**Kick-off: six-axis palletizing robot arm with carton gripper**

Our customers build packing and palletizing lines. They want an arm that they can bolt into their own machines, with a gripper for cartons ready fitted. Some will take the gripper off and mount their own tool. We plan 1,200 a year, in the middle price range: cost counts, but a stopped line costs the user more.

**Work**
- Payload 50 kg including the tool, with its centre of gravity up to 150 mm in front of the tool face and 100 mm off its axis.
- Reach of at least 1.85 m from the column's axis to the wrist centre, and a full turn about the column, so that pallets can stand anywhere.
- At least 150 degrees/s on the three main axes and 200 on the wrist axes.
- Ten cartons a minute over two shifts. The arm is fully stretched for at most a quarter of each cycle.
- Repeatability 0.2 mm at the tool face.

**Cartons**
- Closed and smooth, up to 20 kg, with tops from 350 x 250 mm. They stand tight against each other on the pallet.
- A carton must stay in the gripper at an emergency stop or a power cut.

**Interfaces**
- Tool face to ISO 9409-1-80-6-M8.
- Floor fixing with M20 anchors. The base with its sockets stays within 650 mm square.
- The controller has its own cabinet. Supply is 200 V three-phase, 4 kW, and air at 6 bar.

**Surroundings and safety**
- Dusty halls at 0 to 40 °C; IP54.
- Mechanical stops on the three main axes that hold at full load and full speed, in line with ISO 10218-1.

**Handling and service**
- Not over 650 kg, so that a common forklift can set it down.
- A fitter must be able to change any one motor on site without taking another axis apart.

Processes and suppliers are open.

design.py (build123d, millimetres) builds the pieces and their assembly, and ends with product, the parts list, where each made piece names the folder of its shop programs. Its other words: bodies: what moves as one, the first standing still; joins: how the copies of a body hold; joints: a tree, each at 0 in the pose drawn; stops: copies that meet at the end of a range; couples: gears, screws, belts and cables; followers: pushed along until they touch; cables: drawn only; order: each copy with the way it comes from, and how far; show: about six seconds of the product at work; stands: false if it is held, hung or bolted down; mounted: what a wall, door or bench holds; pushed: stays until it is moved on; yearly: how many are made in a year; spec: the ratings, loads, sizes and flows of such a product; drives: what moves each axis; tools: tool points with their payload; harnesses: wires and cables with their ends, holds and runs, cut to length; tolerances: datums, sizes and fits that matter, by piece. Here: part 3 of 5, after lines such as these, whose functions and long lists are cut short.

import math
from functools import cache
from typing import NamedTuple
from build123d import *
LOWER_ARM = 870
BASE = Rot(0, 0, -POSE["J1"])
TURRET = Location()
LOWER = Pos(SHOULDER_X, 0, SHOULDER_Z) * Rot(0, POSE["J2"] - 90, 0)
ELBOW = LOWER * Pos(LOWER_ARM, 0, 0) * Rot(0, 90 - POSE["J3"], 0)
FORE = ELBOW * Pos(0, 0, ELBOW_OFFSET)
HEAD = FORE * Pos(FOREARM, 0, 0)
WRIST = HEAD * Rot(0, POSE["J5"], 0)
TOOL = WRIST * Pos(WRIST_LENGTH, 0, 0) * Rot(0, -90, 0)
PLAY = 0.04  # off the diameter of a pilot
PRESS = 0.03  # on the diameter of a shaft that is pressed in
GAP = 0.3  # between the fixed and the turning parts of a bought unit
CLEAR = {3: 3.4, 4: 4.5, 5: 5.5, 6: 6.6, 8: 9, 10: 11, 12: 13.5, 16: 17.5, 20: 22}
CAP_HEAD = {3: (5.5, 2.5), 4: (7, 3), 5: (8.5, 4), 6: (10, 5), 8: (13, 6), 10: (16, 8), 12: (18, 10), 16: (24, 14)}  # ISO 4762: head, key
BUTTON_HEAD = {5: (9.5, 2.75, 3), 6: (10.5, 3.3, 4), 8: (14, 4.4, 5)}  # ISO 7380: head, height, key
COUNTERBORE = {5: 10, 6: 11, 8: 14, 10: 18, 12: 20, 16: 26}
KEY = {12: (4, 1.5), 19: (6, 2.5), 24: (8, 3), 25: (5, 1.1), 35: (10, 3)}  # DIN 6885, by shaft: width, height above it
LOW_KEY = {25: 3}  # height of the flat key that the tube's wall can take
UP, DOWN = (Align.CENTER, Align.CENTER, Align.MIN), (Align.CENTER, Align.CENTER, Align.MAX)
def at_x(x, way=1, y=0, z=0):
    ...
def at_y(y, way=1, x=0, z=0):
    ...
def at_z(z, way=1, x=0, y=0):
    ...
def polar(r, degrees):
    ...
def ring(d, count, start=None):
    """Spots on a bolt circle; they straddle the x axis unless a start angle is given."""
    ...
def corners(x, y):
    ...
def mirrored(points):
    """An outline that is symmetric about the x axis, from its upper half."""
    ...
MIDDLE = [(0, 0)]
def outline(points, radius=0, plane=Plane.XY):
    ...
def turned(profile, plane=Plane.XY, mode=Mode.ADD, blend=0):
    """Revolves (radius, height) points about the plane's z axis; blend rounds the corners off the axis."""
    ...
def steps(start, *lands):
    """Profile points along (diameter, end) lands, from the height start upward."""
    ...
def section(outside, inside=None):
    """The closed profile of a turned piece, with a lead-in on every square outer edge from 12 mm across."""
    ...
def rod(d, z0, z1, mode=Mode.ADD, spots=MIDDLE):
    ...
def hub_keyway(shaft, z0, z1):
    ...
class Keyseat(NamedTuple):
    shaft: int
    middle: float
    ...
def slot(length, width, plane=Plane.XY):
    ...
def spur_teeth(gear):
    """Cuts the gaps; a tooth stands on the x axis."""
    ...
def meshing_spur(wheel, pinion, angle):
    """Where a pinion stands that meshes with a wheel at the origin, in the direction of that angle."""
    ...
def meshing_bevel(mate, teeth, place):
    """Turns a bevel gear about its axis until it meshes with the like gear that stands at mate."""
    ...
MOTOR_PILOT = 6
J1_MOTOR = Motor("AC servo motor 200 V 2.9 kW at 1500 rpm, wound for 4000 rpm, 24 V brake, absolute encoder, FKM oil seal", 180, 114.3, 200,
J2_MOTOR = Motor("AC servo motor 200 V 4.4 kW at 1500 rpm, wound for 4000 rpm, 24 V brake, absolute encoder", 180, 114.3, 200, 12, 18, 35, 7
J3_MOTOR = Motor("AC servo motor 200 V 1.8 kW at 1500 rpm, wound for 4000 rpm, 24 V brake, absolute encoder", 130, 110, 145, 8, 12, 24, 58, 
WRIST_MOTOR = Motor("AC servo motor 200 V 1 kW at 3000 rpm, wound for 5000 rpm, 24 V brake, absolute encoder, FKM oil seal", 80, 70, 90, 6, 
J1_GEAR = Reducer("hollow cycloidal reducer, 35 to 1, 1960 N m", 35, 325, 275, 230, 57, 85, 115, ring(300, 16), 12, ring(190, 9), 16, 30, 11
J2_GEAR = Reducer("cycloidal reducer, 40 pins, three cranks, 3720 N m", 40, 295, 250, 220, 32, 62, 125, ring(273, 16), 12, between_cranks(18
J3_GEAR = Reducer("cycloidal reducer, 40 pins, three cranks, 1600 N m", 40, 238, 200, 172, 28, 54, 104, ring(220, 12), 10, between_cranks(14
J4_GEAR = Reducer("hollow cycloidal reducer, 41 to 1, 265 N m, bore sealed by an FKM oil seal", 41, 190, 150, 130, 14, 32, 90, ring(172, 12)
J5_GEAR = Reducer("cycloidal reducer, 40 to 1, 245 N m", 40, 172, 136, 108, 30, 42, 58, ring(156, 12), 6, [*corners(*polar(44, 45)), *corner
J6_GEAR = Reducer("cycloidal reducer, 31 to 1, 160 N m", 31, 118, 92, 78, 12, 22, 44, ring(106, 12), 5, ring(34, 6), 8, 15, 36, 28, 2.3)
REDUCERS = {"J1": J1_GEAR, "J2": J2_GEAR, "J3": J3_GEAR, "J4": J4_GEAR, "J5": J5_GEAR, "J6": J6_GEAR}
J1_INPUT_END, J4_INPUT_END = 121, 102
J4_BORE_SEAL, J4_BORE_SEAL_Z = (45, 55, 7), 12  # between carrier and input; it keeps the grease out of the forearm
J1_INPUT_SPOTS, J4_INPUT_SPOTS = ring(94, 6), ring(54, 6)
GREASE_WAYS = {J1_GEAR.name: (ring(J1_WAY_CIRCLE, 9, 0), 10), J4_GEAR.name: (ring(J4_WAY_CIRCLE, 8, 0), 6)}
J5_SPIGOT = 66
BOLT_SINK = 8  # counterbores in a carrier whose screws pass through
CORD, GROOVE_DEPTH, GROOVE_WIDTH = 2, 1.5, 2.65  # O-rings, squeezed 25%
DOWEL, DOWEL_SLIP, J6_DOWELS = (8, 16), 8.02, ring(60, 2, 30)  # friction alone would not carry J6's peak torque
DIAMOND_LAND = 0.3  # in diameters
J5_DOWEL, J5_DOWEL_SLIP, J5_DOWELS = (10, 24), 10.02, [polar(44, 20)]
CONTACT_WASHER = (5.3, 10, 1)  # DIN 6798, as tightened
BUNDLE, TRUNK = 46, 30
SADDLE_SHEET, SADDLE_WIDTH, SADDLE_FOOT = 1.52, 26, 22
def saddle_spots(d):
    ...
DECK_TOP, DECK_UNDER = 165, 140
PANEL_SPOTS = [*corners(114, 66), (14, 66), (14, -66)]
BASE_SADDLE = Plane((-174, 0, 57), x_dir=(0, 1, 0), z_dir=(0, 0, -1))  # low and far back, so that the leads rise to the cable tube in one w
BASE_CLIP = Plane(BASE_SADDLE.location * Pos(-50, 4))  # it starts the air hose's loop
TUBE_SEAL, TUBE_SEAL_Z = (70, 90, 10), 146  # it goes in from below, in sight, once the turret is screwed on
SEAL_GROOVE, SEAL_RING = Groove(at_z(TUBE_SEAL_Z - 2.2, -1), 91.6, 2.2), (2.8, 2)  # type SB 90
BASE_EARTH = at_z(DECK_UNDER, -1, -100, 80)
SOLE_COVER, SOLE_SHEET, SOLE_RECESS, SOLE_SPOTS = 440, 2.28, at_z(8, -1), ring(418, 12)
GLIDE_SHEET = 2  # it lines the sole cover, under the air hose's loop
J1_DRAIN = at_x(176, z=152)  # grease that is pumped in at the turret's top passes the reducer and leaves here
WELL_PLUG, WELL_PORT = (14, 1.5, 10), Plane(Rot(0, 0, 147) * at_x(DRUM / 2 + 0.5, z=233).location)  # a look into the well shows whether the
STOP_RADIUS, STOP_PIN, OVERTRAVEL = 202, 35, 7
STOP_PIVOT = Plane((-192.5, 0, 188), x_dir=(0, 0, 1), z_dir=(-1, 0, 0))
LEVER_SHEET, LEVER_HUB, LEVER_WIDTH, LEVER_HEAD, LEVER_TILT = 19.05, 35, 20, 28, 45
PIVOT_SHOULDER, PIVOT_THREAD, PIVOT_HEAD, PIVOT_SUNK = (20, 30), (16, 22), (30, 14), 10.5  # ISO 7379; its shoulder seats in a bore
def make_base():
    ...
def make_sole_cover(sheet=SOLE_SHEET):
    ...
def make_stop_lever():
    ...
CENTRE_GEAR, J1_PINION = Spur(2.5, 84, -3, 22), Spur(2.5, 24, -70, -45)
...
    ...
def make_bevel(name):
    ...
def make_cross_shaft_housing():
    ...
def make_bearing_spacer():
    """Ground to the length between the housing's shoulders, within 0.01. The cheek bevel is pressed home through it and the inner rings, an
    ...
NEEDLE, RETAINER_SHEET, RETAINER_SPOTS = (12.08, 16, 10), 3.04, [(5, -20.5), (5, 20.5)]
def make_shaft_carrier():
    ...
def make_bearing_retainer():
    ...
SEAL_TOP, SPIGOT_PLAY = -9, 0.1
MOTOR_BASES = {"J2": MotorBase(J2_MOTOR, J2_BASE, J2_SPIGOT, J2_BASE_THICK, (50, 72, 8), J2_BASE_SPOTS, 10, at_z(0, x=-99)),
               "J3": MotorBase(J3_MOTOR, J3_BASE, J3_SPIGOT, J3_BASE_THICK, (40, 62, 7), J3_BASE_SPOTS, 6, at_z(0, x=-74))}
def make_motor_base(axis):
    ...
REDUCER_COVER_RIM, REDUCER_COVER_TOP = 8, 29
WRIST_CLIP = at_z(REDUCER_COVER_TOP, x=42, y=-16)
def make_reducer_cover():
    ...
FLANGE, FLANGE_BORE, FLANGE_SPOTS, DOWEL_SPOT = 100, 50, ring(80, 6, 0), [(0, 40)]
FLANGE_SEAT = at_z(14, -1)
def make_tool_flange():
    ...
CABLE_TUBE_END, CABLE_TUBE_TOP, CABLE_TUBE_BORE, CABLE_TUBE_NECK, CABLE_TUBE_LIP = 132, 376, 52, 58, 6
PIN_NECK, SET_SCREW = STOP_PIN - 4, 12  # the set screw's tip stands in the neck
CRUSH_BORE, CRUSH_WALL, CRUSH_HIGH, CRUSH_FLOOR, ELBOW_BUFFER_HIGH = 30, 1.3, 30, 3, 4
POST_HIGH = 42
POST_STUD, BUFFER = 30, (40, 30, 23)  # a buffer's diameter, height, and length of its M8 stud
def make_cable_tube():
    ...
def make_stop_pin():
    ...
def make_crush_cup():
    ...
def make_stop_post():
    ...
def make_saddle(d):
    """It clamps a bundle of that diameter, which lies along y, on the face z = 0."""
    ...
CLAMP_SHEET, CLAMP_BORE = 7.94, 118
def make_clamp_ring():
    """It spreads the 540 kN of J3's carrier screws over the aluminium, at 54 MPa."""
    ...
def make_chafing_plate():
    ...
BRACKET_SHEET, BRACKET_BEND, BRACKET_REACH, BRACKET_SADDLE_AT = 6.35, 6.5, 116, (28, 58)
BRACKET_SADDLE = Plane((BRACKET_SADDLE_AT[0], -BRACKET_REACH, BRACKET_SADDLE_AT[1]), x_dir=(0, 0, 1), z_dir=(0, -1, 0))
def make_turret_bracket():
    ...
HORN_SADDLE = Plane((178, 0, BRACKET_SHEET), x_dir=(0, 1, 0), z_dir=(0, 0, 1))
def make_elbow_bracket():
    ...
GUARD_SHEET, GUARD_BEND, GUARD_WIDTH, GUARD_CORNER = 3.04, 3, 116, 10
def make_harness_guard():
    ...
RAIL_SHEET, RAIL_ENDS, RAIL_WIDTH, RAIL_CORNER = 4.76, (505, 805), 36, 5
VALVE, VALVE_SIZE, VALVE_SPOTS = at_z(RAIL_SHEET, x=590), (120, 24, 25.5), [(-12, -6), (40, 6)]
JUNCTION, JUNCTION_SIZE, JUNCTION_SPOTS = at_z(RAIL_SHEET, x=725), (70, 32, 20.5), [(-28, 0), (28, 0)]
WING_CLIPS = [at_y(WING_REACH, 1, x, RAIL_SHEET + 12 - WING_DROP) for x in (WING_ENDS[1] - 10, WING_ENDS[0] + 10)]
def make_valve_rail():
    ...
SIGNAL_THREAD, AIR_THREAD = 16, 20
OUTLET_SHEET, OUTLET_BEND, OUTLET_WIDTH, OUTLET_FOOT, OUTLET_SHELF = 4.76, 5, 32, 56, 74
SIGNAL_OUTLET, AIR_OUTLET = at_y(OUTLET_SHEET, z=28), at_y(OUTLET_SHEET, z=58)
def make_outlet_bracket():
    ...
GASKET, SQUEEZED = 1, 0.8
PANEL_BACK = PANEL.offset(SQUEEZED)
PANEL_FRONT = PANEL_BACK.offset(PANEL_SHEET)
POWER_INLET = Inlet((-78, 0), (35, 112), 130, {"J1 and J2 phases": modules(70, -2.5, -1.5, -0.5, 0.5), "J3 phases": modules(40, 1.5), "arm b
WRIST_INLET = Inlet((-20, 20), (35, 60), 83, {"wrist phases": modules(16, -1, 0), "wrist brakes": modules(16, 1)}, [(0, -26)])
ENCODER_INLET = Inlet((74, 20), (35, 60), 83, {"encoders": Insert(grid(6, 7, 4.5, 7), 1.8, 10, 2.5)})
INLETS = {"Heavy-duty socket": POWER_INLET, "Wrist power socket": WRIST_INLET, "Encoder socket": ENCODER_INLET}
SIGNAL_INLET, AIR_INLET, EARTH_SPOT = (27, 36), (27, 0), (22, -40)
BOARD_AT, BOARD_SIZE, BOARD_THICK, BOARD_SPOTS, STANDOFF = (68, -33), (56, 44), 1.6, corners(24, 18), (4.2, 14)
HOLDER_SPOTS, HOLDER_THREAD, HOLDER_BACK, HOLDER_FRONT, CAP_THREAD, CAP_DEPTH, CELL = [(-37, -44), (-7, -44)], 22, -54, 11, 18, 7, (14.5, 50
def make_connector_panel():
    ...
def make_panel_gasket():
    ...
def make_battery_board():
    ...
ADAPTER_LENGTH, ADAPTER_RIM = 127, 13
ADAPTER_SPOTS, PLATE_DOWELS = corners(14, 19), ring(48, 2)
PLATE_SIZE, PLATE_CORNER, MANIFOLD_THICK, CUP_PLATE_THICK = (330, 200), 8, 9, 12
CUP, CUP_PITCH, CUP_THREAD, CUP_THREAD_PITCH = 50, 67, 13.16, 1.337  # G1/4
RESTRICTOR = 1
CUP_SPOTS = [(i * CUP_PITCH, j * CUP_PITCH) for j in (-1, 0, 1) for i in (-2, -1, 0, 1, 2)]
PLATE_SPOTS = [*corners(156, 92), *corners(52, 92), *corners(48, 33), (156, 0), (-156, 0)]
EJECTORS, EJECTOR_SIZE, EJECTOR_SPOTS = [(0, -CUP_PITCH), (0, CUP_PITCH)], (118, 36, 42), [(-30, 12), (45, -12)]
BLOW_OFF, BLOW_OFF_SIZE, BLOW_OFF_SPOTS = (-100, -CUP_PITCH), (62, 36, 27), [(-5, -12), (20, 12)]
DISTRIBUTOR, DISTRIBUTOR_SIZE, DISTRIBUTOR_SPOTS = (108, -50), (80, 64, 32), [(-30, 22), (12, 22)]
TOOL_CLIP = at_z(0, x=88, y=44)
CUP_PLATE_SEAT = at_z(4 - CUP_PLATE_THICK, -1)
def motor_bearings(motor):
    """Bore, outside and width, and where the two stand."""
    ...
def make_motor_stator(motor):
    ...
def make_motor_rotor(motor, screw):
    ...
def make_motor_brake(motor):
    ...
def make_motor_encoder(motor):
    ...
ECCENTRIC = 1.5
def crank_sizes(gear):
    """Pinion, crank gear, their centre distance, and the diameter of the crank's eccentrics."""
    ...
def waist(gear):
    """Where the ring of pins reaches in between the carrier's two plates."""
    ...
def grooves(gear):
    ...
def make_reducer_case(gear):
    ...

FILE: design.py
def make_reducer_carrier(gear):
    d, start, end = waist(gear)
    spigot = steps(-4, (J5_SPIGOT - PLAY, 0)) if gear is J5_GEAR else []
    with BuildPart() as carrier:
        turned(section(spigot + steps(0, (gear.carrier - PLAY, start), (d, end), (gear.carrier - PLAY, gear.length))))
        if gear.thread:
            rod(gear.carrier_screw, 0, gear.thread, Mode.SUBTRACT, gear.carrier_spots)
        else:
            rod(CLEAR[gear.carrier_screw], 0, gear.length, Mode.SUBTRACT, gear.carrier_spots)
            rod(COUNTERBORE[gear.carrier_screw], gear.length - BOLT_SINK, gear.length, Mode.SUBTRACT, gear.carrier_spots)
        if gear.name in GREASE_WAYS:
            spots, size = GREASE_WAYS[gear.name]
            rod(size, 0, gear.length, Mode.SUBTRACT, spots)
        if gear is J4_GEAR:
            rod(J4_BORE_SEAL[1], J4_BORE_SEAL_Z, gear.length, Mode.SUBTRACT)
        if gear is J5_GEAR:
            rod(J5_DOWEL[0], 0, J5_DOWEL[1] / 2, Mode.SUBTRACT, J5_DOWELS)
        if gear is J6_GEAR:
            rod(DOWEL[0], 0, DOWEL[1] / 2, Mode.SUBTRACT, J6_DOWELS)
        if gear in (J2_GEAR, J3_GEAR):
            _, crank, centres, lobe = crank_sizes(gear)
            rod(gear.sleeve, 0, gear.length, Mode.SUBTRACT)
            for size, z0, z1 in ((crank.tip + 3, 0, crank.end + 1), (lobe / 2 + 0.1, 0, gear.length - 9), (lobe + 2 * ECCENTRIC + 1, start, end)):
                rod(size, z0, z1, Mode.SUBTRACT, ring(2 * centres, 3, 0))
        else:
            bore, first, _ = INPUTS[gear.name]
            rod(gear.sleeve + 0.1, first - GAP, gear.length, Mode.SUBTRACT)
            if bore:
                rod(bore, 0, gear.length, Mode.SUBTRACT)
            rod(gear.sleeve + 6 + 2 * GAP, end - 6 - GAP, end + GAP, Mode.SUBTRACT)
    return carrier.part


INPUTS = {J1_GEAR.name: (CABLE_BORE, 40, J1_INPUT_END), J4_GEAR.name: (J4_BORE, 20, J4_INPUT_END), J5_GEAR.name: (12, -4, J5_GEAR.length), J6_GEAR.name: (0, 19, J6_GEAR.length)}  # bore, ends
INPUT_THREADS = {J1_GEAR.name: (J1_INPUT_SPOTS, 8, 18), J4_GEAR.name: (J4_INPUT_SPOTS, 5, 12)}


def make_reducer_input(gear):
    bore, first, last = INPUTS[gear.name]
    collar = waist(gear)[2]
    nose = steps(J4_BORE_SEAL_Z + GAP, (J4_BORE_SEAL[0], first)) if gear is J4_GEAR else []
    outside = nose + steps(first, (gear.sleeve - PLAY, collar - 6), (gear.sleeve + 6, collar), (gear.sleeve - PLAY, last))
    with BuildPart() as shaft:
        turned(section(outside, steps(outside[0][1], (bore, last)) if bore else None))
        if gear.name in INPUT_THREADS:
            spots, size, depth = INPUT_THREADS[gear.name]
            rod(size, last - depth, last, Mode.SUBTRACT, spots)
        elif bore:
            hub_keyway(bore, first, last)
        else:
            toe, end = (J6_FACE - NECK_APEX + z for z in (NECK_BEVEL.toe, FLANGE_BEVEL_END))
            turned(section(steps(last - 2, (20, toe), (SPINDLE + PRESS, end))))
            extrude(slot(10, KEY[12][0], Keyseat(12, (toe + end) / 2, 10).floor), KEY[12][0])
    return shaft.part


@cache
def make_reducer_crank(axis):
    gear = REDUCERS[axis]
    _, teeth, _, lobe = crank_sizes(gear)
    _, start, end = waist(gear)
    with BuildPart() as crank:
        turned(section(toothed(teeth, (lobe / 2, gear.length - 10))))
        spur_teeth(teeth)
        rod(lobe, start + GAP, (start + end) / 2, spots=[(ECCENTRIC, 0)])
        rod(lobe, (start + end) / 2, end - GAP, spots=[(-ECCENTRIC, 0)])
    return crank.part


# ---- Standard parts
def hexagon(across, z0, z1, mode=Mode.ADD):
    extrude(outline(ring(across / math.cos(math.radians(30)), 6), 0, at_z(z0)), z1 - z0, mode=mode)


@cache
def make_screw(size, length):
    head, key = CAP_HEAD[size]
    with BuildPart() as screw:
        turned([(0, -length), (size / 2 - 0.4, -length), (size / 2, 0.4 - length), (size / 2, 0), (head / 2, 0), (head / 2, 0.9 * size), (head / 2 - 0.1 * size, size), (0, size)])
        hexagon(key, 0.45 * size, size, Mode.SUBTRACT)
    return screw.part


@cache
def make_button_screw(size, length):
    head, high, key = BUTTON_HEAD[size]
    with BuildPart() as screw:
        turned([(0, -length), (size / 2 - 0.4, -length), (size / 2, 0.4 - length), (size / 2, 0), (head / 2, 0), (head / 2, 0.15 * high), (0.33 * head, high, 0.6 * high), (0, high)])
        hexagon(key, 0.4 * high, high, Mode.SUBTRACT)
    return screw.part


@cache
def make_ring(bore, outside, width):
    with BuildPart() as piece:
        rod(outside, 0, width)
        if bore:
            rod(bore, 0, width, Mode.SUBTRACT)
    return piece.part


def make_dowel(d, length):
    with BuildPart() as dowel:
        rod(d + 0.01, 0, length)  # m6
        chamfer(dowel.edges().filter_by(GeomType.CIRCLE), 0.1 * d)
    return dowel.part


def make_diamond_dowel(d, length):
    """The lower half is the head, with its lands toward y; the round shank is pressed in."""
    land, waist = DIAMOND_LAND * d / 2, 0.4 * d
    with BuildPart() as dowel:
        turned([(0, 0), *steps(0, (d - 0.01, length / 2), (d + 0.01, length)), (0, length)])  # g6 and m6
        chamfer([dowel.edges().sort_by(Axis.Z)[k] for k in (0, -1)], 0.1 * d)
        for side in (1, -1):
            relief = mirrored([(side * waist, 0), (side * (2 * land - waist), math.sqrt(d ** 2 - 4 * land ** 2)), (side * d, d)])
            extrude(outline(relief), length / 2, mode=Mode.SUBTRACT)
    return dowel.part


def make_shoulder_screw():
    (d, length), (size, thread), (head, high) = PIVOT_SHOULDER, PIVOT_THREAD, PIVOT_HEAD
    with BuildPart() as screw:
        turned(section(steps(-thread, (size, -4), (size - 3, 0), (d - PLAY, length), (head, length + high))))
        hexagon(d / 2, length + high / 2, length + high, Mode.SUBTRACT)
    return screw.part


def make_wave_spring(number):
    rise = (WAVE_HIGH - WAVE_SHEET) / 2
    rims = [Edge.make_spline([(*polar(d / 2, angle), rise + polar(rise, 3 * angle)[0]) for angle in range(0, 360, 10)], periodic=True) for d in WAVE_SPRINGS[number][1::-1]]
    with BuildPart() as spring:
        extrude(Face.make_surface_from_curves(*rims), WAVE_SHEET, dir=(0, 0, 1))
    return spring.part


def make_slit_ring(bore, outside, width, slit):
    with BuildPart() as clip:
        with BuildSketch():
            Circle(outside / 2)
            Circle(bore / 2, mode=Mode.SUBTRACT)
            Rectangle(outside, slit, align=(Align.MAX, Align.CENTER), mode=Mode.SUBTRACT)
        extrude(amount=width)
    return clip.part


def make_snap_ring(groove, wide, thick):
    return make_slit_ring(groove.d - 2 * wide, groove.d, thick, 8)


def make_stud(length):
    with BuildPart() as stud:
        rod(8, -length, 0)
        chamfer(stud.edges().filter_by(GeomType.CIRCLE), 0.6)
        hexagon(4, -5, 0, Mode.SUBTRACT)
    return stud.part


def race(number, play=0):
    _, _, width, land = BEARINGS[number]
    return steps(0, (land + 2 * play, 0.3 * width + play), (land - 1.2 + 2 * play, 0.7 * width - play), (land + 2 * play, width))


def make_inner_ring(number):
    bore, _, width, _ = BEARINGS[number]
    with BuildPart() as piece:
        turned([*race(number), (bore / 2, width), (bore / 2, 0)])
    return piece.part


def make_outer_ring(number):
    _, outside, width, _ = BEARINGS[number]
    with BuildPart() as piece:
        turned([*race(number, 0.05), (outside / 2, width), (outside / 2, 0)])
    return piece.part


RUBBER_FIT = 0.2  # on the diameter of what is pressed in by a rubber face


def make_lip_seal(shaft, outside, width):
    r, room = shaft / 2, (outside + RUBBER_FIT - shaft) / 2
    with BuildPart() as seal:
        turned([(r + a * room, b * width) for a, b in ((0.25, 0), (0.93, 0), (1, 0.1), (1, 1), (0.75, 1), (0.75, 0.28), (0.42, 0.28), (0.42, 0.9), (0.2, 0.9), (-0.04, 0.7))])
    return seal.part


def make_trunk_seal():
    """The tube squeezes its rib by 2 mm, which closes the slit and the bore on the trunk."""
    r, bore = CABLE_TUBE_BORE / 2, TRUNK / 2
    with BuildPart() as plug:
        turned([(bore, -4, 3), (r + 3, -4, 1), (r + 3, 0), (r, 0), (r, 11), (r + 2, 14), (r + 2, 19), (r - 1.5, 26), (bore, 26, 5)])
    return plug.part


def make_end_cap():
    with BuildPart() as cap:
        rod(END_CAP[0] + RUBBER_FIT, -END_CAP[1], 0)
        rod(END_CAP[0] - 5, -END_CAP[1], -2.5, Mode.SUBTRACT)
    return cap.part


@cache
def make_o_ring(bore):
    """For a groove in a pilot that enters this bore."""
    with BuildPart() as seal:
        Torus(bore / 2 - GROOVE_DEPTH + CORD / 2, CORD / 2)
    return seal.part

@cache
def make_key(shaft, length):
    width = KEY[shaft][0]
    with BuildPart() as key:
        extrude(slot(length, width), LOW_KEY.get(shaft, width))
    return key.part


def make_circlip():
    with BuildPart() as clip:
        with BuildSketch():
            Circle(7.4)
            with Locations((-3, -6.8), (3, -6.8)):
                Circle(1.7)
                Circle(0.85, mode=Mode.SUBTRACT)
            Circle(CIRCLIP_GROOVE / 2, mode=Mode.SUBTRACT)
            Rectangle(3, 10, align=(Align.CENTER, Align.MAX), mode=Mode.SUBTRACT)
        extrude(amount=CIRCLIP_THICK)
    return clip.part


@cache
def make_screw_plug(size, pitch, length):
    with BuildPart() as plug:
        rod(size, -length, 0)
        chamfer(plug.edges().filter_by(GeomType.CIRCLE), 0.6 * pitch)
        hexagon(size / 2, -length / 2, 0, Mode.SUBTRACT)
    return plug.part


@cache
def make_buffer(d, high, stud):
    with BuildPart() as buffer:
        turned([(0, -stud), (4, -stud), (4, 0), (d / 2, 0), (d / 2, high, 4), (0, high)])
    return buffer.part


def make_elbow_buffer():
    r = CRUSH_BORE / 2
    with BuildPart() as buffer:
        turned([(0, 0), (r - 3, 0), (r - 3, -4), (r - 0.5, -4), (r + RUBBER_FIT, -3), (r + RUBBER_FIT, 0), (r + 2, 0), (r + 2, ELBOW_BUFFER_HIGH, 2), (0, ELBOW_BUFFER_HIGH)])
    return buffer.part


INSERT_BACK = -12


def make_heavy_socket(inlet):
    """The power inlets have pins, so that the cabinet's live cables end in shrouded sockets."""
    half = inlet.pitch / 2
    with BuildPart() as housing:
        with BuildSketch():
            RectangleRounded(43, inlet.pitch + 10, 4)
            with Locations(*inlet.spots):
                Circle(CLEAR[4] / 2, mode=Mode.SUBTRACT)
        extrude(amount=4)
        extrude(outline(corners(20, half - 5), 4), 28)
        extrude(outline(corners(17, inlet.window[1] / 2 - 0.5), 2), INSERT_BACK)
        extrude(outline(corners(17, half - 8.5), 2, at_z(20)), 8, mode=Mode.SUBTRACT)
        for insert in inlet.inserts.values():
            if inlet is ENCODER_INLET:
                rod(insert.d, 14, 20, Mode.SUBTRACT, insert.contacts)
            else:
                rod(insert.d, 20, 26, spots=insert.contacts)
        if inlet.earths:
            rod(4, 20, 28, spots=inlet.earths)
        with Locations((0, 0, 18)), GridLocations(0, inlet.pitch - 40, 1, 2):  # pins for the latches
            Cylinder(3, 47, rotation=(0, 90, 0))
    return housing.part


BULKHEAD_FRONT = 14


def make_bulkhead(thread, bore):
    """The M12 signal socket and the air inlet have a like body, which screws into a plate."""
    with BuildPart() as body:
        hexagon({SIGNAL_THREAD: 19, AIR_THREAD: 22}[thread], 0, 5)
        rod(thread, INSERT_BACK, 0)
        rod(thread - 1, 5, BULKHEAD_FRONT)
        rod(bore, INSERT_BACK if thread == AIR_THREAD else 5, BULKHEAD_FRONT, Mode.SUBTRACT)
        if thread == SIGNAL_THREAD:
            rod(8, 5, BULKHEAD_FRONT)  # the insert
    return body.part


def block(size, spots, radius=3):
    extrude(outline(corners(size[0] / 2, size[1] / 2), radius), size[2])
    rod(CLEAR[4], 0, size[2], Mode.SUBTRACT, spots)


CELL_FOOT = HOLDER_FRONT - CAP_DEPTH - CELL[1]
CELL_SPRING, CELL_SPRING_WIRE, CELL_SPRING_TURNS, CELL_SPRING_FITTED = 8, 0.7, 4, 5.5  # 10 long when free, so it presses with 6 N


def make_battery_holder():
    """Its contact strip to the cap is not drawn"""
    with BuildPart() as holder:
        turned(section(steps(HOLDER_BACK, (HOLDER_THREAD - 3, INSERT_BACK), (HOLDER_THREAD, 0))))
        hexagon(24, 0, HOLDER_FRONT)
        rod(CELL[0] + 0.5, CELL_FOOT - CELL_SPRING_FITTED, HOLDER_FRONT, Mode.SUBTRACT)
        rod(CAP_THREAD, 0, HOLDER_FRONT, Mode.SUBTRACT)
    return holder.part


def make_cell_spring():
    rise = CELL_SPRING_FITTED - CELL_SPRING_WIRE
    coil = Helix(rise / CELL_SPRING_TURNS, rise, CELL_SPRING / 2, (0, 0, CELL_SPRING_WIRE / 2))
    with BuildPart() as spring:
        with BuildSketch(Plane(coil @ 0, z_dir=coil % 0)):
            Circle(CELL_SPRING_WIRE / 2)
        sweep(path=coil, is_frenet=True)
    return spring.part


def make_battery_cap():
    with BuildPart() as cap:
        turned(section(steps(-CAP_DEPTH, (CAP_THREAD, 0), (23, 9))))
        extrude(outline(corners(12, 1.2), 0, at_z(6)), 3, mode=Mode.SUBTRACT)  # slot for a coin
    return cap.part


def mouth(at, out):
    return Plane(at, z_dir=out)


def ports(mouths, d=14):
    for place in mouths.values():
        with Locations(place):
            Cylinder(d / 2, 16, align=DOWN)
            Cylinder(3, 16, align=DOWN, mode=Mode.SUBTRACT)


VALVE_PORTS = {"supply": mouth((52, 22, 12), (0, 1, 0)), "suck": mouth((14, 0, 35), (1, 0, 1)), "blow": mouth((-26, 0, 35), (1, 0, 1)), "coil": mouth((-68, 0, 14), (-1, 0, 0))}
JUNCTION_PORTS = {"trunk": mouth((-14, 24, 11), (0, 1, 0)), "coil": mouth((-14, -24, 11), (0, -1, 0)), "switch": mouth((-6, 0, 30), (1, 0, 1))}
DISTRIBUTOR_PORTS = {name: mouth((x, y, DISTRIBUTOR_SIZE[2] + 14), (0, 0, 1)) for name, x, y in
                     (("suck", -8, 20), ("blow", 28, 20), ("front ejector", -12, -20), ("rear ejector", 6, -2), ("blow-off", 28, -20))}
EJECTOR_PORTS = {"air": mouth((-50, 0, EJECTOR_SIZE[2] + 10), (0, 0, 1))}
BLOW_OFF_PORTS = {"air": mouth((-20, -6, BLOW_OFF_SIZE[2] + 10), (0, 0, 1)), "switch": mouth((3, 6, BLOW_OFF_SIZE[2] + 6), (0, 0, 1))}


def make_unit(size, spots, mouths):
    with BuildPart() as unit:
        block(size, spots)
        ports(mouths)
    return unit.part


SUPPLY_HOSE, SIGNAL_LEAD = 10, 4
CLIP_BORES, CLIP_WIDTH, CLIP_TAB = {"P-clip": 14, "Hose clip": SUPPLY_HOSE, "Lead clip": SIGNAL_LEAD}, 15, 2


def clip_eye(d):
    return d / 2 + 9, 0, d / 2 + 2.5


@cache
def make_p_clip(d):
    """The lines run along y."""
    reach, _, high = clip_eye(d)
    with BuildPart() as clip:
        with BuildSketch(Plane.XZ):
            with Locations((-7, 0)):
                Rectangle(reach + 7, CLIP_TAB, align=(Align.MIN, Align.MIN))
            with Locations((reach, high)):
                Circle(d / 2 + 2)
                Circle(d / 2, mode=Mode.SUBTRACT)
        extrude(amount=CLIP_WIDTH / 2, both=True)
        rod(CLEAR[6], 0, CLIP_TAB, Mode.SUBTRACT)
    return clip.part


CUP_NUT, CUP_HIGH, CUP_STEM, CUP_FOLDS = 6, 53, 11, 4


@cache
def make_cup_stem():
    with BuildPart() as stem:
        hexagon(17, -CUP_NUT, 0)
        rod(CUP_THREAD, 0, 9.5)
        turned(section([(CUP_STEM / 2 - 0.5, -CUP_NUT - 8), (CUP_STEM / 2 + 1.5, -CUP_NUT - 5), *steps(-CUP_NUT - 5, (CUP_STEM, -CUP_NUT))]))  # the cup is pushed over a barb
        turned(section(steps(-CUP_NUT - 8, (6, -CUP_NUT), (RESTRICTOR, 1.5 - CUP_NUT), (6, 9.5))), mode=Mode.SUBTRACT)
    return stem.part


@cache
def make_suction_cup():
    rise = (CUP_HIGH - 5) / (2 * CUP_FOLDS)
    folds = [(CUP / 2 - 5 * (k % 2), -CUP_NUT - 5 - k * rise) for k in range(2 * CUP_FOLDS + 1)]
    with BuildPart() as cup:
        turned([(CUP_STEM / 2, -CUP_NUT), (CUP / 2 - 5, -CUP_NUT), *((r, z, 2.5) for r, z in folds[:-1]), folds[-1], *((r - 2.5, z) for r, z in folds[::-1]), (CUP_STEM / 2, folds[0][1])])
    return cup.part


# ---- Where the pieces stand
def place(frame, *planes):
    for plane in planes:
        frame = frame * (plane.location if isinstance(plane, Plane) else plane)
    return frame


def radial(spot, z):
    """At a spot on a circle, with x pointing outward."""
    return Plane((*spot, z), x_dir=(*spot, 0), z_dir=(0, 0, 1))


FLIP = Rot(180, 0, 0)
REDUCER_AT = {"J1": place(BASE, at_z(DECK_TOP)), "J2": place(TURRET, shoulder(J2_FACE, -1)), "J3": place(ELBOW, at_y(J3_FACE, -1)),
              "J4": place(FORE, at_x(J4_FACE, -1)), "J5": place(HEAD, at_y(J5_FACE)), "J6": place(TOOL, at_z(FLANGE_THICK))}
CASE_AT = REDUCER_AT | {"J2": place(LOWER, at_y(J2_FACE, -1)), "J3": place(LOWER, at_y(J3_FACE, -1, LOWER_ARM)), "J5": place(WRIST, at_y(J5_FACE))}
CRANKS_AT = {axis: [REDUCER_AT[axis] * meshing_spur(*crank_sizes(REDUCERS[axis])[:2], angle) for angle in (0, 120, 240)] for axis in ("J2", "J3")}
MOTOR_AT = {"J1": place(TURRET, J1_PAD, Rot(0, 0, 90)), "J2": place(TURRET, shoulder(MOTOR_BASE_Y + J2_BASE_THICK), Rot(0, 0, 180)),
            "J3": place(ELBOW, at_y(MOTOR_BASE_Y + J3_BASE_THICK), Rot(0, 0, 180)),
            **{axis: place(ELBOW, pad, Rot(0, 0, 0 if axis == "J4" else -90)) for axis, pad in MOTOR_PADS.items()}}
ROTOR_AT = {"J1": place(TURRET, at_z(J1_PAD.origin.Z), meshing_spur(CENTRE_GEAR, J1_PINION, 180)), "J2": MOTOR_AT["J2"], "J3": MOTOR_AT["J3"],
            **{axis: place(FORE, at_x(CASE_BACK, -1), meshing_spur(WHEELS[axis], WRIST_PINIONS[axis], angle)) for axis, angle in MOTOR_ANGLE.items()}}
MOTOR_BEARINGS_AT = {axis: [MOTOR_AT[axis] * Pos(0, 0, z) for z in motor_bearings(pinion.motor)[1]] for axis, pinion in PINIONS.items()}
CENTRE_GEAR_AT = place(TURRET, at_z(DECK_TOP + J1_INPUT_END))
SHAFTS_AT, MITRES_AT, SLEEVE_AT, CARRIER_AT = place(FORE, at_x(0)), place(HEAD, at_x(0, -1)), place(HEAD, at_y(0, -1)), place(WRIST, SLANT)
J5_BEVEL_AT = meshing_bevel(MITRES_AT, OUTER_MITRE.teeth, place(HEAD, at_y(0)))
CROSS_AT = meshing_bevel(MITRES_AT, INNER_MITRE.teeth, SLEEVE_AT)
CROSS_BEVEL_AT = CROSS_AT * Pos(0, 0, SLANT_APEX) * FLIP
SLANT_BEVEL_AT = meshing_bevel(CROSS_BEVEL_AT, CHEEK_BEVEL.teeth, CARRIER_AT)
SLANT_AT = SLANT_BEVEL_AT * Pos(0, 0, SLANT_LENGTH) * FLIP
J6_BEVEL_AT = meshing_bevel(SLANT_AT, NECK_BEVEL.teeth, place(WRIST, at_x(NECK_APEX, -1)))
REDUCER_COVER_AT = CASE_AT["J5"] * Pos(0, 0, J5_GEAR.back)
BEARINGS_AT = {
    "6001": [*(SLEEVE_AT * Pos(0, 0, z) for z in CROSS_BEARINGS), *(CARRIER_AT * Pos(0, 0, CARRIER_END - k * BEARINGS["6001"][2]) for k in (1, 2))],
    "6201": [MITRES_AT * Pos(0, 0, ROD_BEARING), SHAFTS_AT * Pos(0, 0, ROD_SEAT[0])],
    "6805": [SHAFTS_AT * Pos(0, 0, WHEELS["J4"].start)], "6808": [MITRES_AT * Pos(0, 0, TUBE_BEARING)], "6812": [SLEEVE_AT * Pos(0, 0, -CHEEK_BEARING)],
}
SHIMS_AT = [MITRES_AT * Pos(0, 0, ROD_BEARING - SHIM[2]), SHAFTS_AT * Pos(0, 0, ROD_SEAT[0] - SHIM[2]), SLEEVE_AT * Pos(0, 0, SLEEVE_END),
            J5_BEVEL_AT * Pos(0, 0, J5_BEVEL_END), SLANT_AT * Pos(0, 0, SLANT_COLLAR), SLANT_AT * Pos(0, 0, BEVEL_STOP_Z)]
LEVER_AT = place(BASE, STOP_PIVOT, Rot(0, 0, -LEVER_TILT))
SOLE_AT, OUTLET_AT, TRUNK_SEAL_AT = place(BASE, SOLE_RECESS), place(ELBOW, OUTLET_PAD), place(TURRET, at_z(CABLE_TUBE_TOP, -1))
PANEL_AT, PANEL_TOP, SHELF_AT, HORN_AT, RAIL_AT = place(BASE, PANEL_BACK), place(BASE, PANEL_FRONT), place(TURRET, SHELF), place(ELBOW, HORN), place(FORE, at_z(RAIL_Z))
BOARD_PLACE, HOLDERS_AT = PANEL_TOP * Pos(*BOARD_AT, -STANDOFF[1]) * FLIP, [PANEL_TOP * Pos(*spot) for spot in HOLDER_SPOTS]
ELBOW_STOPS_AT = [place(ELBOW, stop) for stop in ELBOW_STOPS]
MANIFOLD_AT = TOOL * Pos(0, 0, -ADAPTER_LENGTH)
CUP_PLATE_AT = MANIFOLD_AT * Pos(0, 0, -MANIFOLD_THICK)
CUPS_AT = [CUP_PLATE_AT * Pos(x, y, -CUP_PLATE_THICK) for x, y in CUP_SPOTS]
TRUNK_SADDLES = [("base", place(BASE, BASE_SADDLE)), ("turret", place(TURRET, TURRET_SADDLE))]
SADDLES = [("turret", place(TURRET, BLOCK_SADDLE)), ("turret", place(SHELF_AT, BRACKET_SADDLE)), *(("lower arm", place(LOWER, plane.offset(CHAFE_SHEET))) for plane in ARM_SADDLES),
           ("elbow", place(HORN_AT, HORN_SADDLE)), ("elbow", place(ELBOW, GUARD_SADDLE.offset(GUARD_SHEET)))]
CLIPS = {  # body, place, length of the screw
    "P-clip": [("forearm", RAIL_AT * Pos(RAIL_BOSSES[1], 0, RAIL_SHEET) * Rot(0, 0, 90), 16), ("wrist", place(REDUCER_COVER_AT, WRIST_CLIP, Rot(0, 0, 90)), 10),
               ("flange", place(MANIFOLD_AT, TOOL_CLIP, Rot(0, 0, 180)), 10)],
    "Hose clip": [("elbow", place(ELBOW, HORN_CLIPS[0], Rot(0, 0, -65)), 12), ("forearm", place(RAIL_AT, WING_CLIPS[0], Rot(0, 0, -5)), 8),
                  ("base", place(BASE, BASE_CLIP, Rot(0, 0, 215)), 12)],
    "Lead clip": [("elbow", place(ELBOW, HORN_CLIPS[1], Rot(0, 0, 115)), 12), ("forearm", place(RAIL_AT, WING_CLIPS[1], Rot(0, 0, 205)), 8)],
}
PLUGS = [*(("turret", place(TURRET, port)) for port in J1_PORTS), ("turret", place(MOTOR_AT["J2"], MOTOR_BASES["J2"].port)), *(("lower arm", place(LOWER, port)) for port in ARM_PORTS),
         ("elbow", place(MOTOR_AT["J3"], MOTOR_BASES["J3"].port)), *(("elbow", place(ELBOW, port)) for port in J4_PORTS), ("forearm", place(FORE, HEAD_PORT)),
         ("wrist", REDUCER_COVER_AT * Pos(0, 0, REDUCER_COVER_TOP)), ("wrist", place(WRIST, COVER_PORT)), ("wrist", place(WRIST, NECK_PORT)),
         ("base", place(BASE, J1_DRAIN)), ("forearm", place(FORE, J4_DRAIN))]

EARTHS_AT = {"panel earth": PANEL_AT * Pos(*EARTH_SPOT) * FLIP, "base earth": place(BASE, BASE_EARTH), "arm earth": place(LOWER, ARM_EARTH)}  # on seats that are masked from paint


class Screws(NamedTuple):
    """Class 12.9, set with threadlocker, which also seals the threads that pass through a wall. Plated ones are class 8.8 and go in dry, so that they conduct."""
    size: int
    length: int
    body: str
    seat: Location  # the face under the heads
    spots: list = MIDDLE
    kind: str = "Screw"

    @property
    def piece(self):
        return f"{self.kind} M{self.size}x{self.length}"


def case_screws(axis, length, body):
    gear = REDUCERS[axis]
    return Screws(gear.case_screw, length, body, place(CASE_AT[axis], at_z(gear.front, -1)), gear.case_spots)


def carrier_screws(axis, length, body, web=0):
    gear = REDUCERS[axis]
    return Screws(gear.carrier_screw, length, body, place(REDUCER_AT[axis], at_z(-web, -1) if web else at_z(gear.length - BOLT_SINK)), gear.carrier_spots)


MOTOR_BODY = {"J1": "turret", "J2": "turret", "J3": "elbow", "J4": "elbow", "J5": "elbow", "J6": "elbow"}
BUTTON, PLATED = "Button screw", "Plated screw"
SCREWS = {
    "J1 case": case_screws("J1", 45, "turret"), "J1 carrier": carrier_screws("J1", 50, "base", DECK_TOP - DECK_UNDER),
    "J2 case": case_screws("J2", 50, "lower arm"), "J2 carrier": carrier_screws("J2", 55, "turret", J2_WEB),
    "J3 case": case_screws("J3", 45, "lower arm"), "J3 carrier": carrier_screws("J3", 50, "elbow", J3_WEB + CLAMP_SHEET),
    "J4 case": case_screws("J4", 35, "elbow"), "J4 carrier": carrier_screws("J4", 100, "forearm"),
    "J5 case": Screws(6, 35, "wrist", REDUCER_COVER_AT * Pos(0, 0, REDUCER_COVER_RIM), J5_GEAR.case_spots), "J5 carrier": carrier_screws("J5", 75, "forearm"),
    "J6 case": case_screws("J6", 20, "wrist"), "J6 carrier": Screws(8, 20, "flange", place(TOOL, FLANGE_SEAT), J6_GEAR.carrier_spots),
    **{f"{axis} motor": Screws(PINIONS[axis].motor.screw, length, MOTOR_BODY[axis], MOTOR_AT[axis] * Pos(0, 0, PINIONS[axis].motor.flange), PINIONS[axis].motor.spots)
       for axis, length in zip(PINIONS, (35, 35, 25, 20, 20, 20))},
    **{f"{axis} pinion": Screws(PINIONS[axis].screw, length, f"{axis} rotor", place(ROTOR_AT[axis], PINIONS[axis].screw_seat)) for axis, length in zip(PINIONS, (30, 70, 90, 55, 20, 20))},
    **{f"{axis} motor base": Screws(MOTOR_BASES[axis].screw, length, MOTOR_BODY[axis], MOTOR_AT[axis], MOTOR_BASES[axis].spots) for axis, length in (("J2", 35), ("J3", 30))},
    "centre gear": Screws(8, 25, "J1 input", CENTRE_GEAR_AT * Pos(0, 0, 10), J1_INPUT_SPOTS),
    "J4 wheel": Screws(5, 50, "J4 input", place(SHAFTS_AT, J4_WHEEL_SEAT), J4_INPUT_SPOTS),
    "cross shaft housing": Screws(4, 30, "forearm", SLEEVE_AT * Pos(0, 0, SLEEVE_END), SLEEVE_SPOTS),
    "retainer": Screws(3, 30, "wrist", place(CARRIER_AT, at_z(CARRIER_START, -1)), RETAINER_SPOTS),
    "shaft carrier": Screws(5, 20, "wrist", place(WRIST, LEDGE.offset(CARRIER_EAR)), CARRIER_SPOTS),
    "gear cover": Screws(5, 20, "wrist", place(WRIST, at_y(COVER_SEAT, -1)), COVER_SPOTS),
    "panel": Screws(5, 16, "base", PANEL_TOP, PANEL_SPOTS),
    **{name: Screws(4, 10, "base", PANEL_TOP * Pos(*inlet.at, 4), inlet.spots) for name, inlet in INLETS.items()},
    **{f"crush cup {n}": Screws(8, 16, "elbow", at * Pos(0, 0, CRUSH_FLOOR), kind=BUTTON) for n, at in enumerate(ELBOW_STOPS_AT, 1)},
    "board": Screws(3, 8, "base", BOARD_PLACE * Pos(0, 0, BOARD_THICK), BOARD_SPOTS),
    **{name: Screws(5, length, body, at * Pos(0, 0, CONTACT_WASHER[2]), kind=PLATED) for (name, at), length, body in zip(EARTHS_AT.items(), (8, 10, 10), ("base", "base", "lower arm"))},
    "sole cover": Screws(5, 12, "base", SOLE_AT * Pos(0, 0, GLIDE_SHEET + SOLE_SHEET), SOLE_SPOTS, BUTTON),
    "lug": Screws(6, 10, "turret", place(TURRET, LUG_TOP), LUG_SPOTS, PLATED),
    "outlet bracket": Screws(6, 16, "elbow", OUTLET_AT * Pos(0, 0, OUTLET_SHEET), OUTLET_SPOTS),
    "turret bracket": Screws(8, 20, "turret", SHELF_AT * Pos(0, 0, BRACKET_SHEET), BRACKET_SPOTS),
    "elbow bracket": Screws(8, 20, "elbow", HORN_AT * Pos(0, 0, BRACKET_SHEET), HORN_SPOTS, BUTTON),
    "guard": Screws(6, 12, "elbow", place(ELBOW, GUARD_PAD.offset(GUARD_SHEET)), GUARD_SPOTS),
    **{f"chafing plate {n}": Screws(5, 12, "lower arm", place(LOWER, plane.offset(CHAFE_SHEET)), CHAFE_SPOTS, BUTTON) for n, plane in enumerate(CHAFE_PLACES, 1)},
    **{f"trunk saddle {n}": Screws(6, 12, body, at * Pos(0, 0, SADDLE_SHEET), saddle_spots(TRUNK)) for n, (body, at) in enumerate(TRUNK_SADDLES, 1)},
    **{f"saddle {n}": Screws(6, length, body, at * Pos(0, 0, SADDLE_SHEET), saddle_spots(BUNDLE)) for n, ((body, at), length) in enumerate(zip(SADDLES, (12, 8, 16, 16, 8, 16)), 1)},
    "rail": Screws(6, 16, "forearm", RAIL_AT * Pos(RAIL_BOSSES[0], 0, RAIL_SHEET)),
    **{f"{piece} {n}": Screws(6, length, body, at * Pos(0, 0, CLIP_TAB)) for piece, rows in CLIPS.items() for n, (body, at, length) in enumerate(rows, 1)},
    "valve": Screws(4, 30, "forearm", place(RAIL_AT, VALVE.offset(VALVE_SIZE[2])), VALVE_SPOTS),
    "junction box": Screws(4, 25, "forearm", place(RAIL_AT, JUNCTION.offset(JUNCTION_SIZE[2])), JUNCTION_SPOTS),
    "adapter": Screws(8, 25, "flange", place(TOOL, at_z(-ADAPTER_RIM, -1)), FLANGE_SPOTS),
    "tool plates": Screws(5, 20, "flange", MANIFOLD_AT, PLATE_SPOTS),
    "tool": Screws(8, 35, "flange", place(CUP_PLATE_AT, CUP_PLATE_SEAT), ADAPTER_SPOTS),
    **{f"ejector {n}": Screws(4, 50, "flange", MANIFOLD_AT * Pos(*at, EJECTOR_SIZE[2]), EJECTOR_SPOTS) for n, at in enumerate(EJECTORS, 1)},
    "blow-off valve": Screws(4, 35, "flange", MANIFOLD_AT * Pos(*BLOW_OFF, BLOW_OFF_SIZE[2]), BLOW_OFF_SPOTS),
    "distributor": Screws(4, 40, "flange", MANIFOLD_AT * Pos(*DISTRIBUTOR, DISTRIBUTOR_SIZE[2]), DISTRIBUTOR_SPOTS),
}


def screws(size, length, kind="Screw"):
    screw = (make_button_screw if kind == BUTTON else make_screw)(size, length)
    return [row.seat * Pos(*spot) * screw for row in SCREWS.values() if (row.size, row.length, row.kind) == (size, length, kind) for spot in row.spots]


def copies(piece, count, first=1):
    return [f"{piece}-{n}" for n in range(first, first + count)]


def screw_names(name):
    rows, own = list(SCREWS.values())[:list(SCREWS).index(name)], SCREWS[name]
    return copies(own.piece, len(own.spots), 1 + sum(len(row.spots) for row in rows if row.piece == own.piece))


if __name__ == "__main__":
    assembly = Compound(children=[
        BASE * make_base(),  # Base-1
        TURRET * make_turret(),  # Turret-1
        LOWER * make_lower_arm(),  # Lower arm-1
        ELBOW * make_elbow_housing(),  # Elbow housing-1
        FORE * make_forearm(),  # Forearm-1
        WRIST * make_wrist_body(),  # Wrist body-1
        WRIST * make_gear_cover(),  # Gear cover-1
        REDUCER_COVER_AT * make_reducer_cover(),  # Reducer cover-1
        TOOL * make_tool_flange(),  # Tool flange-1
        MOTOR_AT["J1"] * make_motor_stator(J1_MOTOR),  # J1 motor stator-1
        ROTOR_AT["J1"] * make_motor_rotor(J1_MOTOR, PINIONS["J1"].screw),  # J1 motor rotor-1
        MOTOR_AT["J1"] * make_motor_brake(J1_MOTOR),  # J1 motor brake-1
        MOTOR_AT["J1"] * make_motor_encoder(J1_MOTOR),  # J1 motor encoder-1
        *[at * make_ring(*motor_bearings(J1_MOTOR)[0]) for at in MOTOR_BEARINGS_AT["J1"]],  # J1 motor bearing
        MOTOR_AT["J1"] * Pos(0, 0, J1_MOTOR.seal[2] - MOTOR_PILOT) * FLIP * make_lip_seal(*J1_MOTOR.seal),  # J1 motor seal-1
        MOTOR_AT["J2"] * make_motor_stator(J2_MOTOR),  # J2 motor stator-1
        ROTOR_AT["J2"] * make_motor_rotor(J2_MOTOR, PINIONS["J2"].screw),  # J2 motor rotor-1
        MOTOR_AT["J2"] * make_motor_brake(J2_MOTOR),  # J2 motor brake-1
        MOTOR_AT["J2"] * make_motor_encoder(J2_MOTOR),  # J2 motor encoder-1
        *[at * make_ring(*motor_bearings(J2_MOTOR)[0]) for at in MOTOR_BEARINGS_AT["J2"]],  # J2 motor bearing
        MOTOR_AT["J3"] * make_motor_stator(J3_MOTOR),  # J3 motor stator-1
        ROTOR_AT["J3"] * make_motor_rotor(J3_MOTOR, PINIONS["J3"].screw),  # J3 motor rotor-1
        MOTOR_AT["J3"] * make_motor_brake(J3_MOTOR),  # J3 motor brake-1
        MOTOR_AT["J3"] * make_motor_encoder(J3_MOTOR),  # J3 motor encoder-1
        *[at * make_ring(*motor_bearings(J3_MOTOR)[0]) for at in MOTOR_BEARINGS_AT["J3"]],  # J3 motor bearing
        *[MOTOR_AT[axis] * make_motor_stator(WRIST_MOTOR) for axis in WHEELS],  # Wrist motor stator
        *[ROTOR_AT[axis] * make_motor_rotor(WRIST_MOTOR, PINIONS[axis].screw) for axis in WHEELS],  # Wrist motor rotor
        *[MOTOR_AT[axis] * make_motor_brake(WRIST_MOTOR) for axis in WHEELS],  # Wrist motor brake
        *[MOTOR_AT[axis] * make_motor_encoder(WRIST_MOTOR) for axis in WHEELS],  # Wrist motor encoder
        *[at * make_ring(*motor_bearings(WRIST_MOTOR)[0]) for axis in WHEELS for at in MOTOR_BEARINGS_AT[axis]],  # Wrist motor bearing
        *[MOTOR_AT[axis] * Pos(0, 0, WRIST_MOTOR.seal[2] - MOTOR_PILOT) * FLIP * make_lip_seal(*WRIST_MOTOR.seal) for axis in WHEELS],  # Wrist motor seal
        ROTOR_AT["J1"] * make_pinion("J1"),  # J1 pinion-1
        ROTOR_AT["J2"] * make_pinion("J2"),  # J2 pinion-1
        ROTOR_AT["J3"] * make_pinion("J3"),  # J3 pinion-1
        ROTOR_AT["J4"] * make_pinion("J4"),  # J4 pinion-1
        ROTOR_AT["J5"] * make_pinion("J5"),  # J5 pinion-1
        ROTOR_AT["J6"] * make_pinion("J6"),  # J6 pinion-1
        MOTOR_AT["J2"] * make_motor_base("J2"),  # J2 motor base-1
        MOTOR_AT["J3"] * make_motor_base("J3"),  # J3 motor base-1
        CASE_AT["J1"] * make_reducer_case(J1_GEAR),  # J1 reducer case-1

        REDUCER_AT["J1"] * make_reducer_carrier(J1_GEAR),  # J1 reducer carrier-1
        CASE_AT["J2"] * make_reducer_case(J2_GEAR),  # J2 reducer case-1
        REDUCER_AT["J2"] * make_reducer_carrier(J2_GEAR),  # J2 reducer carrier-1
        CASE_AT["J3"] * make_reducer_case(J3_GEAR),  # J3 reducer case-1
        REDUCER_AT["J3"] * make_reducer_carrier(J3_GEAR),  # J3 reducer carrier-1
        CASE_AT["J4"] * make_reducer_case(J4_GEAR),  # J4 reducer case-1
        REDUCER_AT["J4"] * make_reducer_carrier(J4_GEAR),  # J4 reducer carrier-1
        CASE_AT["J5"] * make_reducer_case(J5_GEAR),  # J5 reducer case-1
        REDUCER_AT["J5"] * make_reducer_carrier(J5_GEAR),  # J5 reducer carrier-1
        CASE_AT["J6"] * make_reducer_case(J6_GEAR),  # J6 reducer case-1
        REDUCER_AT["J6"] * make_reducer_carrier(J6_GEAR),  # J6 reducer carrier-1
        place(TURRET, at_z(DECK_TOP)) * make_reducer_input(J1_GEAR),  # J1 reducer input-1
        *[at * make_reducer_crank("J2") for at in CRANKS_AT["J2"]],  # J2 reducer crank
        *[at * make_reducer_crank("J3") for at in CRANKS_AT["J3"]],  # J3 reducer crank
        REDUCER_AT["J4"] * make_reducer_input(J4_GEAR),  # J4 reducer input-1
        REDUCER_AT["J4"] * Pos(0, 0, J4_BORE_SEAL_Z) * make_lip_seal(*J4_BORE_SEAL),  # J4 reducer seal-1
        J5_BEVEL_AT * Pos(0, 0, J5_FACE) * make_reducer_input(J5_GEAR),  # J5 reducer input-1
        J6_BEVEL_AT * Pos(0, 0, NECK_APEX - J6_FACE) * make_reducer_input(J6_GEAR),  # J6 reducer input-1
        CENTRE_GEAR_AT * make_centre_gear(),  # Centre gear-1
        TURRET * make_cable_tube(),  # Cable tube-1
        TRUNK_SEAL_AT * make_trunk_seal(),  # Trunk seal-1
        SOLE_AT * make_sole_cover(GLIDE_SHEET),  # Glide sheet-1
        SOLE_AT * Pos(0, 0, GLIDE_SHEET) * make_sole_cover(),  # Sole cover-1
        LEVER_AT * make_stop_lever(),  # Stop lever-1
        LEVER_AT * Pos(0, 0, -PIVOT_SUNK) * make_shoulder_screw(),  # Shoulder screw-1
        TURRET * Pos(STOP_RADIUS, 0) * make_stop_pin(),  # Stop pin-1
        place(TURRET, at_x(STOP_RADIUS + PIN_NECK / 2 + SET_SCREW, z=PIN_SCREW.origin.Z)) * make_stud(SET_SCREW),  # Set screw-1
        place(BASE, WELL_PORT) * make_screw_plug(*WELL_PLUG),  # Well plug-1
        SHAFTS_AT * make_wheel("J4"),  # J4 spur gear-1
        SHAFTS_AT * make_wheel("J5"),  # J5 spur gear-1
        SHAFTS_AT * make_wheel("J6"),  # J6 spur gear-1
        SHAFTS_AT * make_drive_shaft(DRIVE_TUBE),  # Drive tube-1
        SHAFTS_AT * make_drive_shaft(DRIVE_ROD),  # Drive rod-1
        SHAFTS_AT * Pos(0, 0, GUIDE_RING_Z) * make_slit_ring(*GUIDE_RING, GUIDE_RING_SLIT),  # Guide ring-1
        BEARINGS_AT["6805"][0] * Pos(0, 0, BEARINGS["6805"][2]) * make_wave_spring("6805"),  # Wave spring 6805-1
        BEARINGS_AT["6201"][1] * Pos(0, 0, BEARINGS["6201"][2]) * make_wave_spring("6201"),  # Wave spring 6201-1
        MITRES_AT * make_bevel("tube bevel"),  # Tube bevel-1
        J5_BEVEL_AT * make_bevel("J5 input bevel"),  # J5 input bevel-1
        MITRES_AT * make_bevel("rod bevel"),  # Rod bevel-1
        CROSS_AT * make_bevel("cross shaft"),  # Cross shaft-1
        *[at * make_bevel("cheek bevel") for at in (CROSS_BEVEL_AT, SLANT_BEVEL_AT)],  # Cheek bevel
        SLANT_AT * make_bevel("slanted shaft"),  # Slanted shaft-1
        J6_BEVEL_AT * make_bevel("J6 input bevel"),  # J6 input bevel-1
        SLEEVE_AT * make_cross_shaft_housing(),  # Cross shaft housing-1
        SLEEVE_AT * make_bearing_spacer(),  # Bearing spacer-1
        CARRIER_AT * make_shaft_carrier(),  # Shaft carrier-1
        CARRIER_AT * Pos(0, 0, CARRIER_END) * make_bearing_retainer(),  # Bearing retainer-1
        *[at * make_inner_ring("6001") for at in BEARINGS_AT["6001"]],  # Bearing 6001 inner ring
        *[at * make_outer_ring("6001") for at in BEARINGS_AT["6001"]],  # Bearing 6001 outer ring
        *[at * make_inner_ring("6201") for at in BEARINGS_AT["6201"]],  # Bearing 6201 inner ring
        *[at * make_outer_ring("6201") for at in BEARINGS_AT["6201"]],  # Bearing 6201 outer ring
        *[at * make_inner_ring("6805") for at in BEARINGS_AT["6805"]],  # Bearing 6805 inner ring
        *[at * make_outer_ring("6805") for at in BEARINGS_AT["6805"]],  # Bearing 6805 outer ring
        *[at * make_inner_ring("6808") for at in BEARINGS_AT["6808"]],  # Bearing 6808 inner ring
        *[at * make_outer_ring("6808") for at in BEARINGS_AT["6808"]],  # Bearing 6808 outer ring
        *[at * make_inner_ring("6812") for at in BEARINGS_AT["6812"]],  # Bearing 6812 inner ring
        *[at * make_outer_ring("6812") for at in BEARINGS_AT["6812"]],  # Bearing 6812 outer ring
        CARRIER_AT * Pos(0, 0, CARRIER_NOSE) * make_ring(*NEEDLE),  # Needle bearing-1
        *[SLANT_AT * Pos(0, 0, z) * make_circlip() for z in (CIRCLIP_Z, BEVEL_STOP_Z - CIRCLIP_THICK)],  # Circlip
        place(WRIST, SNAP_GROOVE.plane.offset(-SNAP_GROOVE.width)) * make_snap_ring(SNAP_GROOVE, *SNAP_RING),  # Snap ring-1
        place(BASE, SEAL_GROOVE.plane.offset(-SEAL_GROOVE.width)) * make_snap_ring(SEAL_GROOVE, *SEAL_RING),  # Seal snap ring-1
        *[at * make_ring(SHIM[0] + 0.1, *SHIM[1:]) for at in SHIMS_AT],  # Shim
        *[place(SHAFTS_AT, seat.floor) * make_key(25, 14) for seat in DRIVE_TUBE.keyseats],  # Key 5x14
        *[place(SHAFTS_AT, seat.floor) * make_key(12, 14) for seat in DRIVE_ROD.keyseats],  # Key 4x14
        place(J5_BEVEL_AT, BEVELS["J5 input bevel"].keyseat.floor) * make_key(12, 14),  # Key 4x14-3
        place(CROSS_AT, BEVELS["cross shaft"].keyseat.floor) * make_key(12, 10),  # Key 4x10-1
        place(SLANT_AT, BEVELS["slanted shaft"].keyseat.floor) * make_key(12, 10),  # Key 4x10-2
        BASE * Pos(0, 0, TUBE_SEAL_Z) * make_lip_seal(*TUBE_SEAL),  # Cable tube seal-1
        MOTOR_AT["J2"] * Pos(0, 0, SEAL_TOP) * FLIP * make_lip_seal(*MOTOR_BASES["J2"].seal),  # J2 pinion seal-1
        MOTOR_AT["J3"] * Pos(0, 0, SEAL_TOP) * FLIP * make_lip_seal(*MOTOR_BASES["J3"].seal),  # J3 pinion seal-1
        SHAFTS_AT * Pos(0, 0, 139) * FLIP * make_lip_seal(*TUBE_END_SEAL),  # Drive tube seal-1
        MITRES_AT * Pos(0, 0, 51) * FLIP * make_lip_seal(*HUB_SEAL),  # Bevel hub seal-1
        SLEEVE_AT * Pos(0, 0, -CHEEK_BEARING - CHEEK_SEAL[2] - 0.5) * make_lip_seal(*CHEEK_SEAL),  # Cheek seal-1
        place(HEAD, at_x(CAP_FACE)) * make_end_cap(),  # Sealing cap-1
        CASE_AT["J1"] * Pos(0, 0, J1_GEAR.groove) * make_o_ring(J1_GEAR.body),  # J1 reducer O-ring-1
        CASE_AT["J2"] * Pos(0, 0, J2_GEAR.groove) * make_o_ring(J2_GEAR.body),  # J2 reducer O-ring-1
        CASE_AT["J3"] * Pos(0, 0, J3_GEAR.groove) * make_o_ring(J3_GEAR.body),  # J3 reducer O-ring-1
        CASE_AT["J4"] * Pos(0, 0, J4_GEAR.groove) * make_o_ring(J4_GEAR.body),  # J4 reducer O-ring-1
        *[CASE_AT["J5"] * Pos(0, 0, z) * make_o_ring(J5_GEAR.body) for z in grooves(J5_GEAR)],  # J5 reducer O-ring
        CASE_AT["J6"] * Pos(0, 0, J6_GEAR.groove) * make_o_ring(J6_GEAR.body),  # J6 reducer O-ring-1
        MOTOR_AT["J2"] * Pos(0, 0, MOTOR_BASES["J2"].groove) * make_o_ring(J2_SPIGOT),  # J2 motor base O-ring-1
        MOTOR_AT["J3"] * Pos(0, 0, MOTOR_BASES["J3"].groove) * make_o_ring(J3_SPIGOT),  # J3 motor base O-ring-1
        *[MOTOR_AT[axis] * Pos(0, 0, -1.5 - GROOVE_WIDTH / 2) * make_o_ring(J1_MOTOR.pilot) for axis in ("J1", "J2")],  # Large motor O-ring
        MOTOR_AT["J3"] * Pos(0, 0, -1.5 - GROOVE_WIDTH / 2) * make_o_ring(J3_MOTOR.pilot),  # J3 motor O-ring-1
        *[MOTOR_AT[axis] * Pos(0, 0, -1.5 - GROOVE_WIDTH / 2) * make_o_ring(WRIST_MOTOR.pilot) for axis in WHEELS],  # Wrist motor O-ring
        *[at * make_screw_plug(10, 1, 8) for _, at in PLUGS],  # Grease plug
        place(ELBOW, at_y(J3_FACE + J3_WEB)) * make_clamp_ring(),  # Clamp ring-1
        *[at * make_ring(*CONTACT_WASHER) for at in EARTHS_AT.values()],  # Washer M5
        SHELF_AT * Pos(*POST_SPOT, POST_STUD / 2) * make_stud(POST_STUD),  # Stud-1
        SHELF_AT * Pos(*POST_SPOT) * make_stop_post(),  # Stop post-1
        SHELF_AT * Pos(*POST_SPOT, POST_HIGH) * make_buffer(*BUFFER),  # Rear buffer-1
        place(TURRET, FRONT_STOP) * make_buffer(*BUFFER),  # Front buffer-1
        *[at * make_crush_cup() for at in ELBOW_STOPS_AT],  # Crush cup
        *[at * Pos(0, 0, CRUSH_HIGH) * make_elbow_buffer() for at in ELBOW_STOPS_AT],  # Elbow buffer
        PANEL_AT * make_connector_panel(),  # Connector panel-1
        PANEL_AT * Pos(0, 0, -GASKET) * make_panel_gasket(),  # Panel gasket-1
        PANEL_TOP * Pos(*POWER_INLET.at) * make_heavy_socket(POWER_INLET),  # Heavy-duty socket-1
        PANEL_TOP * Pos(*WRIST_INLET.at) * make_heavy_socket(WRIST_INLET),  # Wrist power socket-1
        PANEL_TOP * Pos(*ENCODER_INLET.at) * make_heavy_socket(ENCODER_INLET),  # Encoder socket-1
        *[at * make_bulkhead(SIGNAL_THREAD, 11) for at in (PANEL_TOP * Pos(*SIGNAL_INLET), place(OUTLET_AT, SIGNAL_OUTLET))],  # Signal socket
        *[at * make_bulkhead(AIR_THREAD, 7.5) for at in (PANEL_TOP * Pos(*AIR_INLET), place(OUTLET_AT, AIR_OUTLET))],  # Air inlet
        OUTLET_AT * make_outlet_bracket(),  # Outlet bracket-1
        *[PANEL_TOP * Pos(*BOARD_AT) * FLIP * Pos(*spot) * make_ring(3, *STANDOFF) for spot in BOARD_SPOTS],  # Standoff
        BOARD_PLACE * make_battery_board(),  # Battery board-1
        *[at * make_battery_holder() for at in HOLDERS_AT],  # Battery holder
        *[at * Pos(0, 0, CELL_FOOT - CELL_SPRING_FITTED) * make_cell_spring() for at in HOLDERS_AT],  # Cell spring
        *[at * Pos(0, 0, CELL_FOOT) * make_ring(0, *CELL) for at in HOLDERS_AT],  # Cell
        *[at * Pos(0, 0, HOLDER_FRONT) * make_battery_cap() for at in HOLDERS_AT],  # Battery cap
        SHELF_AT * make_turret_bracket(),  # Turret bracket-1
        HORN_AT * make_elbow_bracket(),  # Elbow bracket-1
        place(ELBOW, GUARD_PAD) * make_harness_guard(),  # Harness guard-1
        *[place(LOWER, plane) * make_chafing_plate() for plane in CHAFE_PLACES],  # Chafing plate
        *[at * make_saddle(TRUNK) for _, at in TRUNK_SADDLES],  # Trunk saddle
        *[at * make_saddle(BUNDLE) for _, at in SADDLES],  # Saddle
        *[at * make_p_clip(CLIP_BORES["P-clip"]) for _, at, _ in CLIPS["P-clip"]],  # P-clip
        *[at * make_p_clip(SUPPLY_HOSE) for _, at, _ in CLIPS["Hose clip"]],  # Hose clip
        *[at * make_p_clip(SIGNAL_LEAD) for _, at, _ in CLIPS["Lead clip"]],  # Lead clip
        RAIL_AT * make_valve_rail(),  # Valve rail-1
        place(RAIL_AT, VALVE) * make_unit(VALVE_SIZE, VALVE_SPOTS, VALVE_PORTS),  # Solenoid valve-1
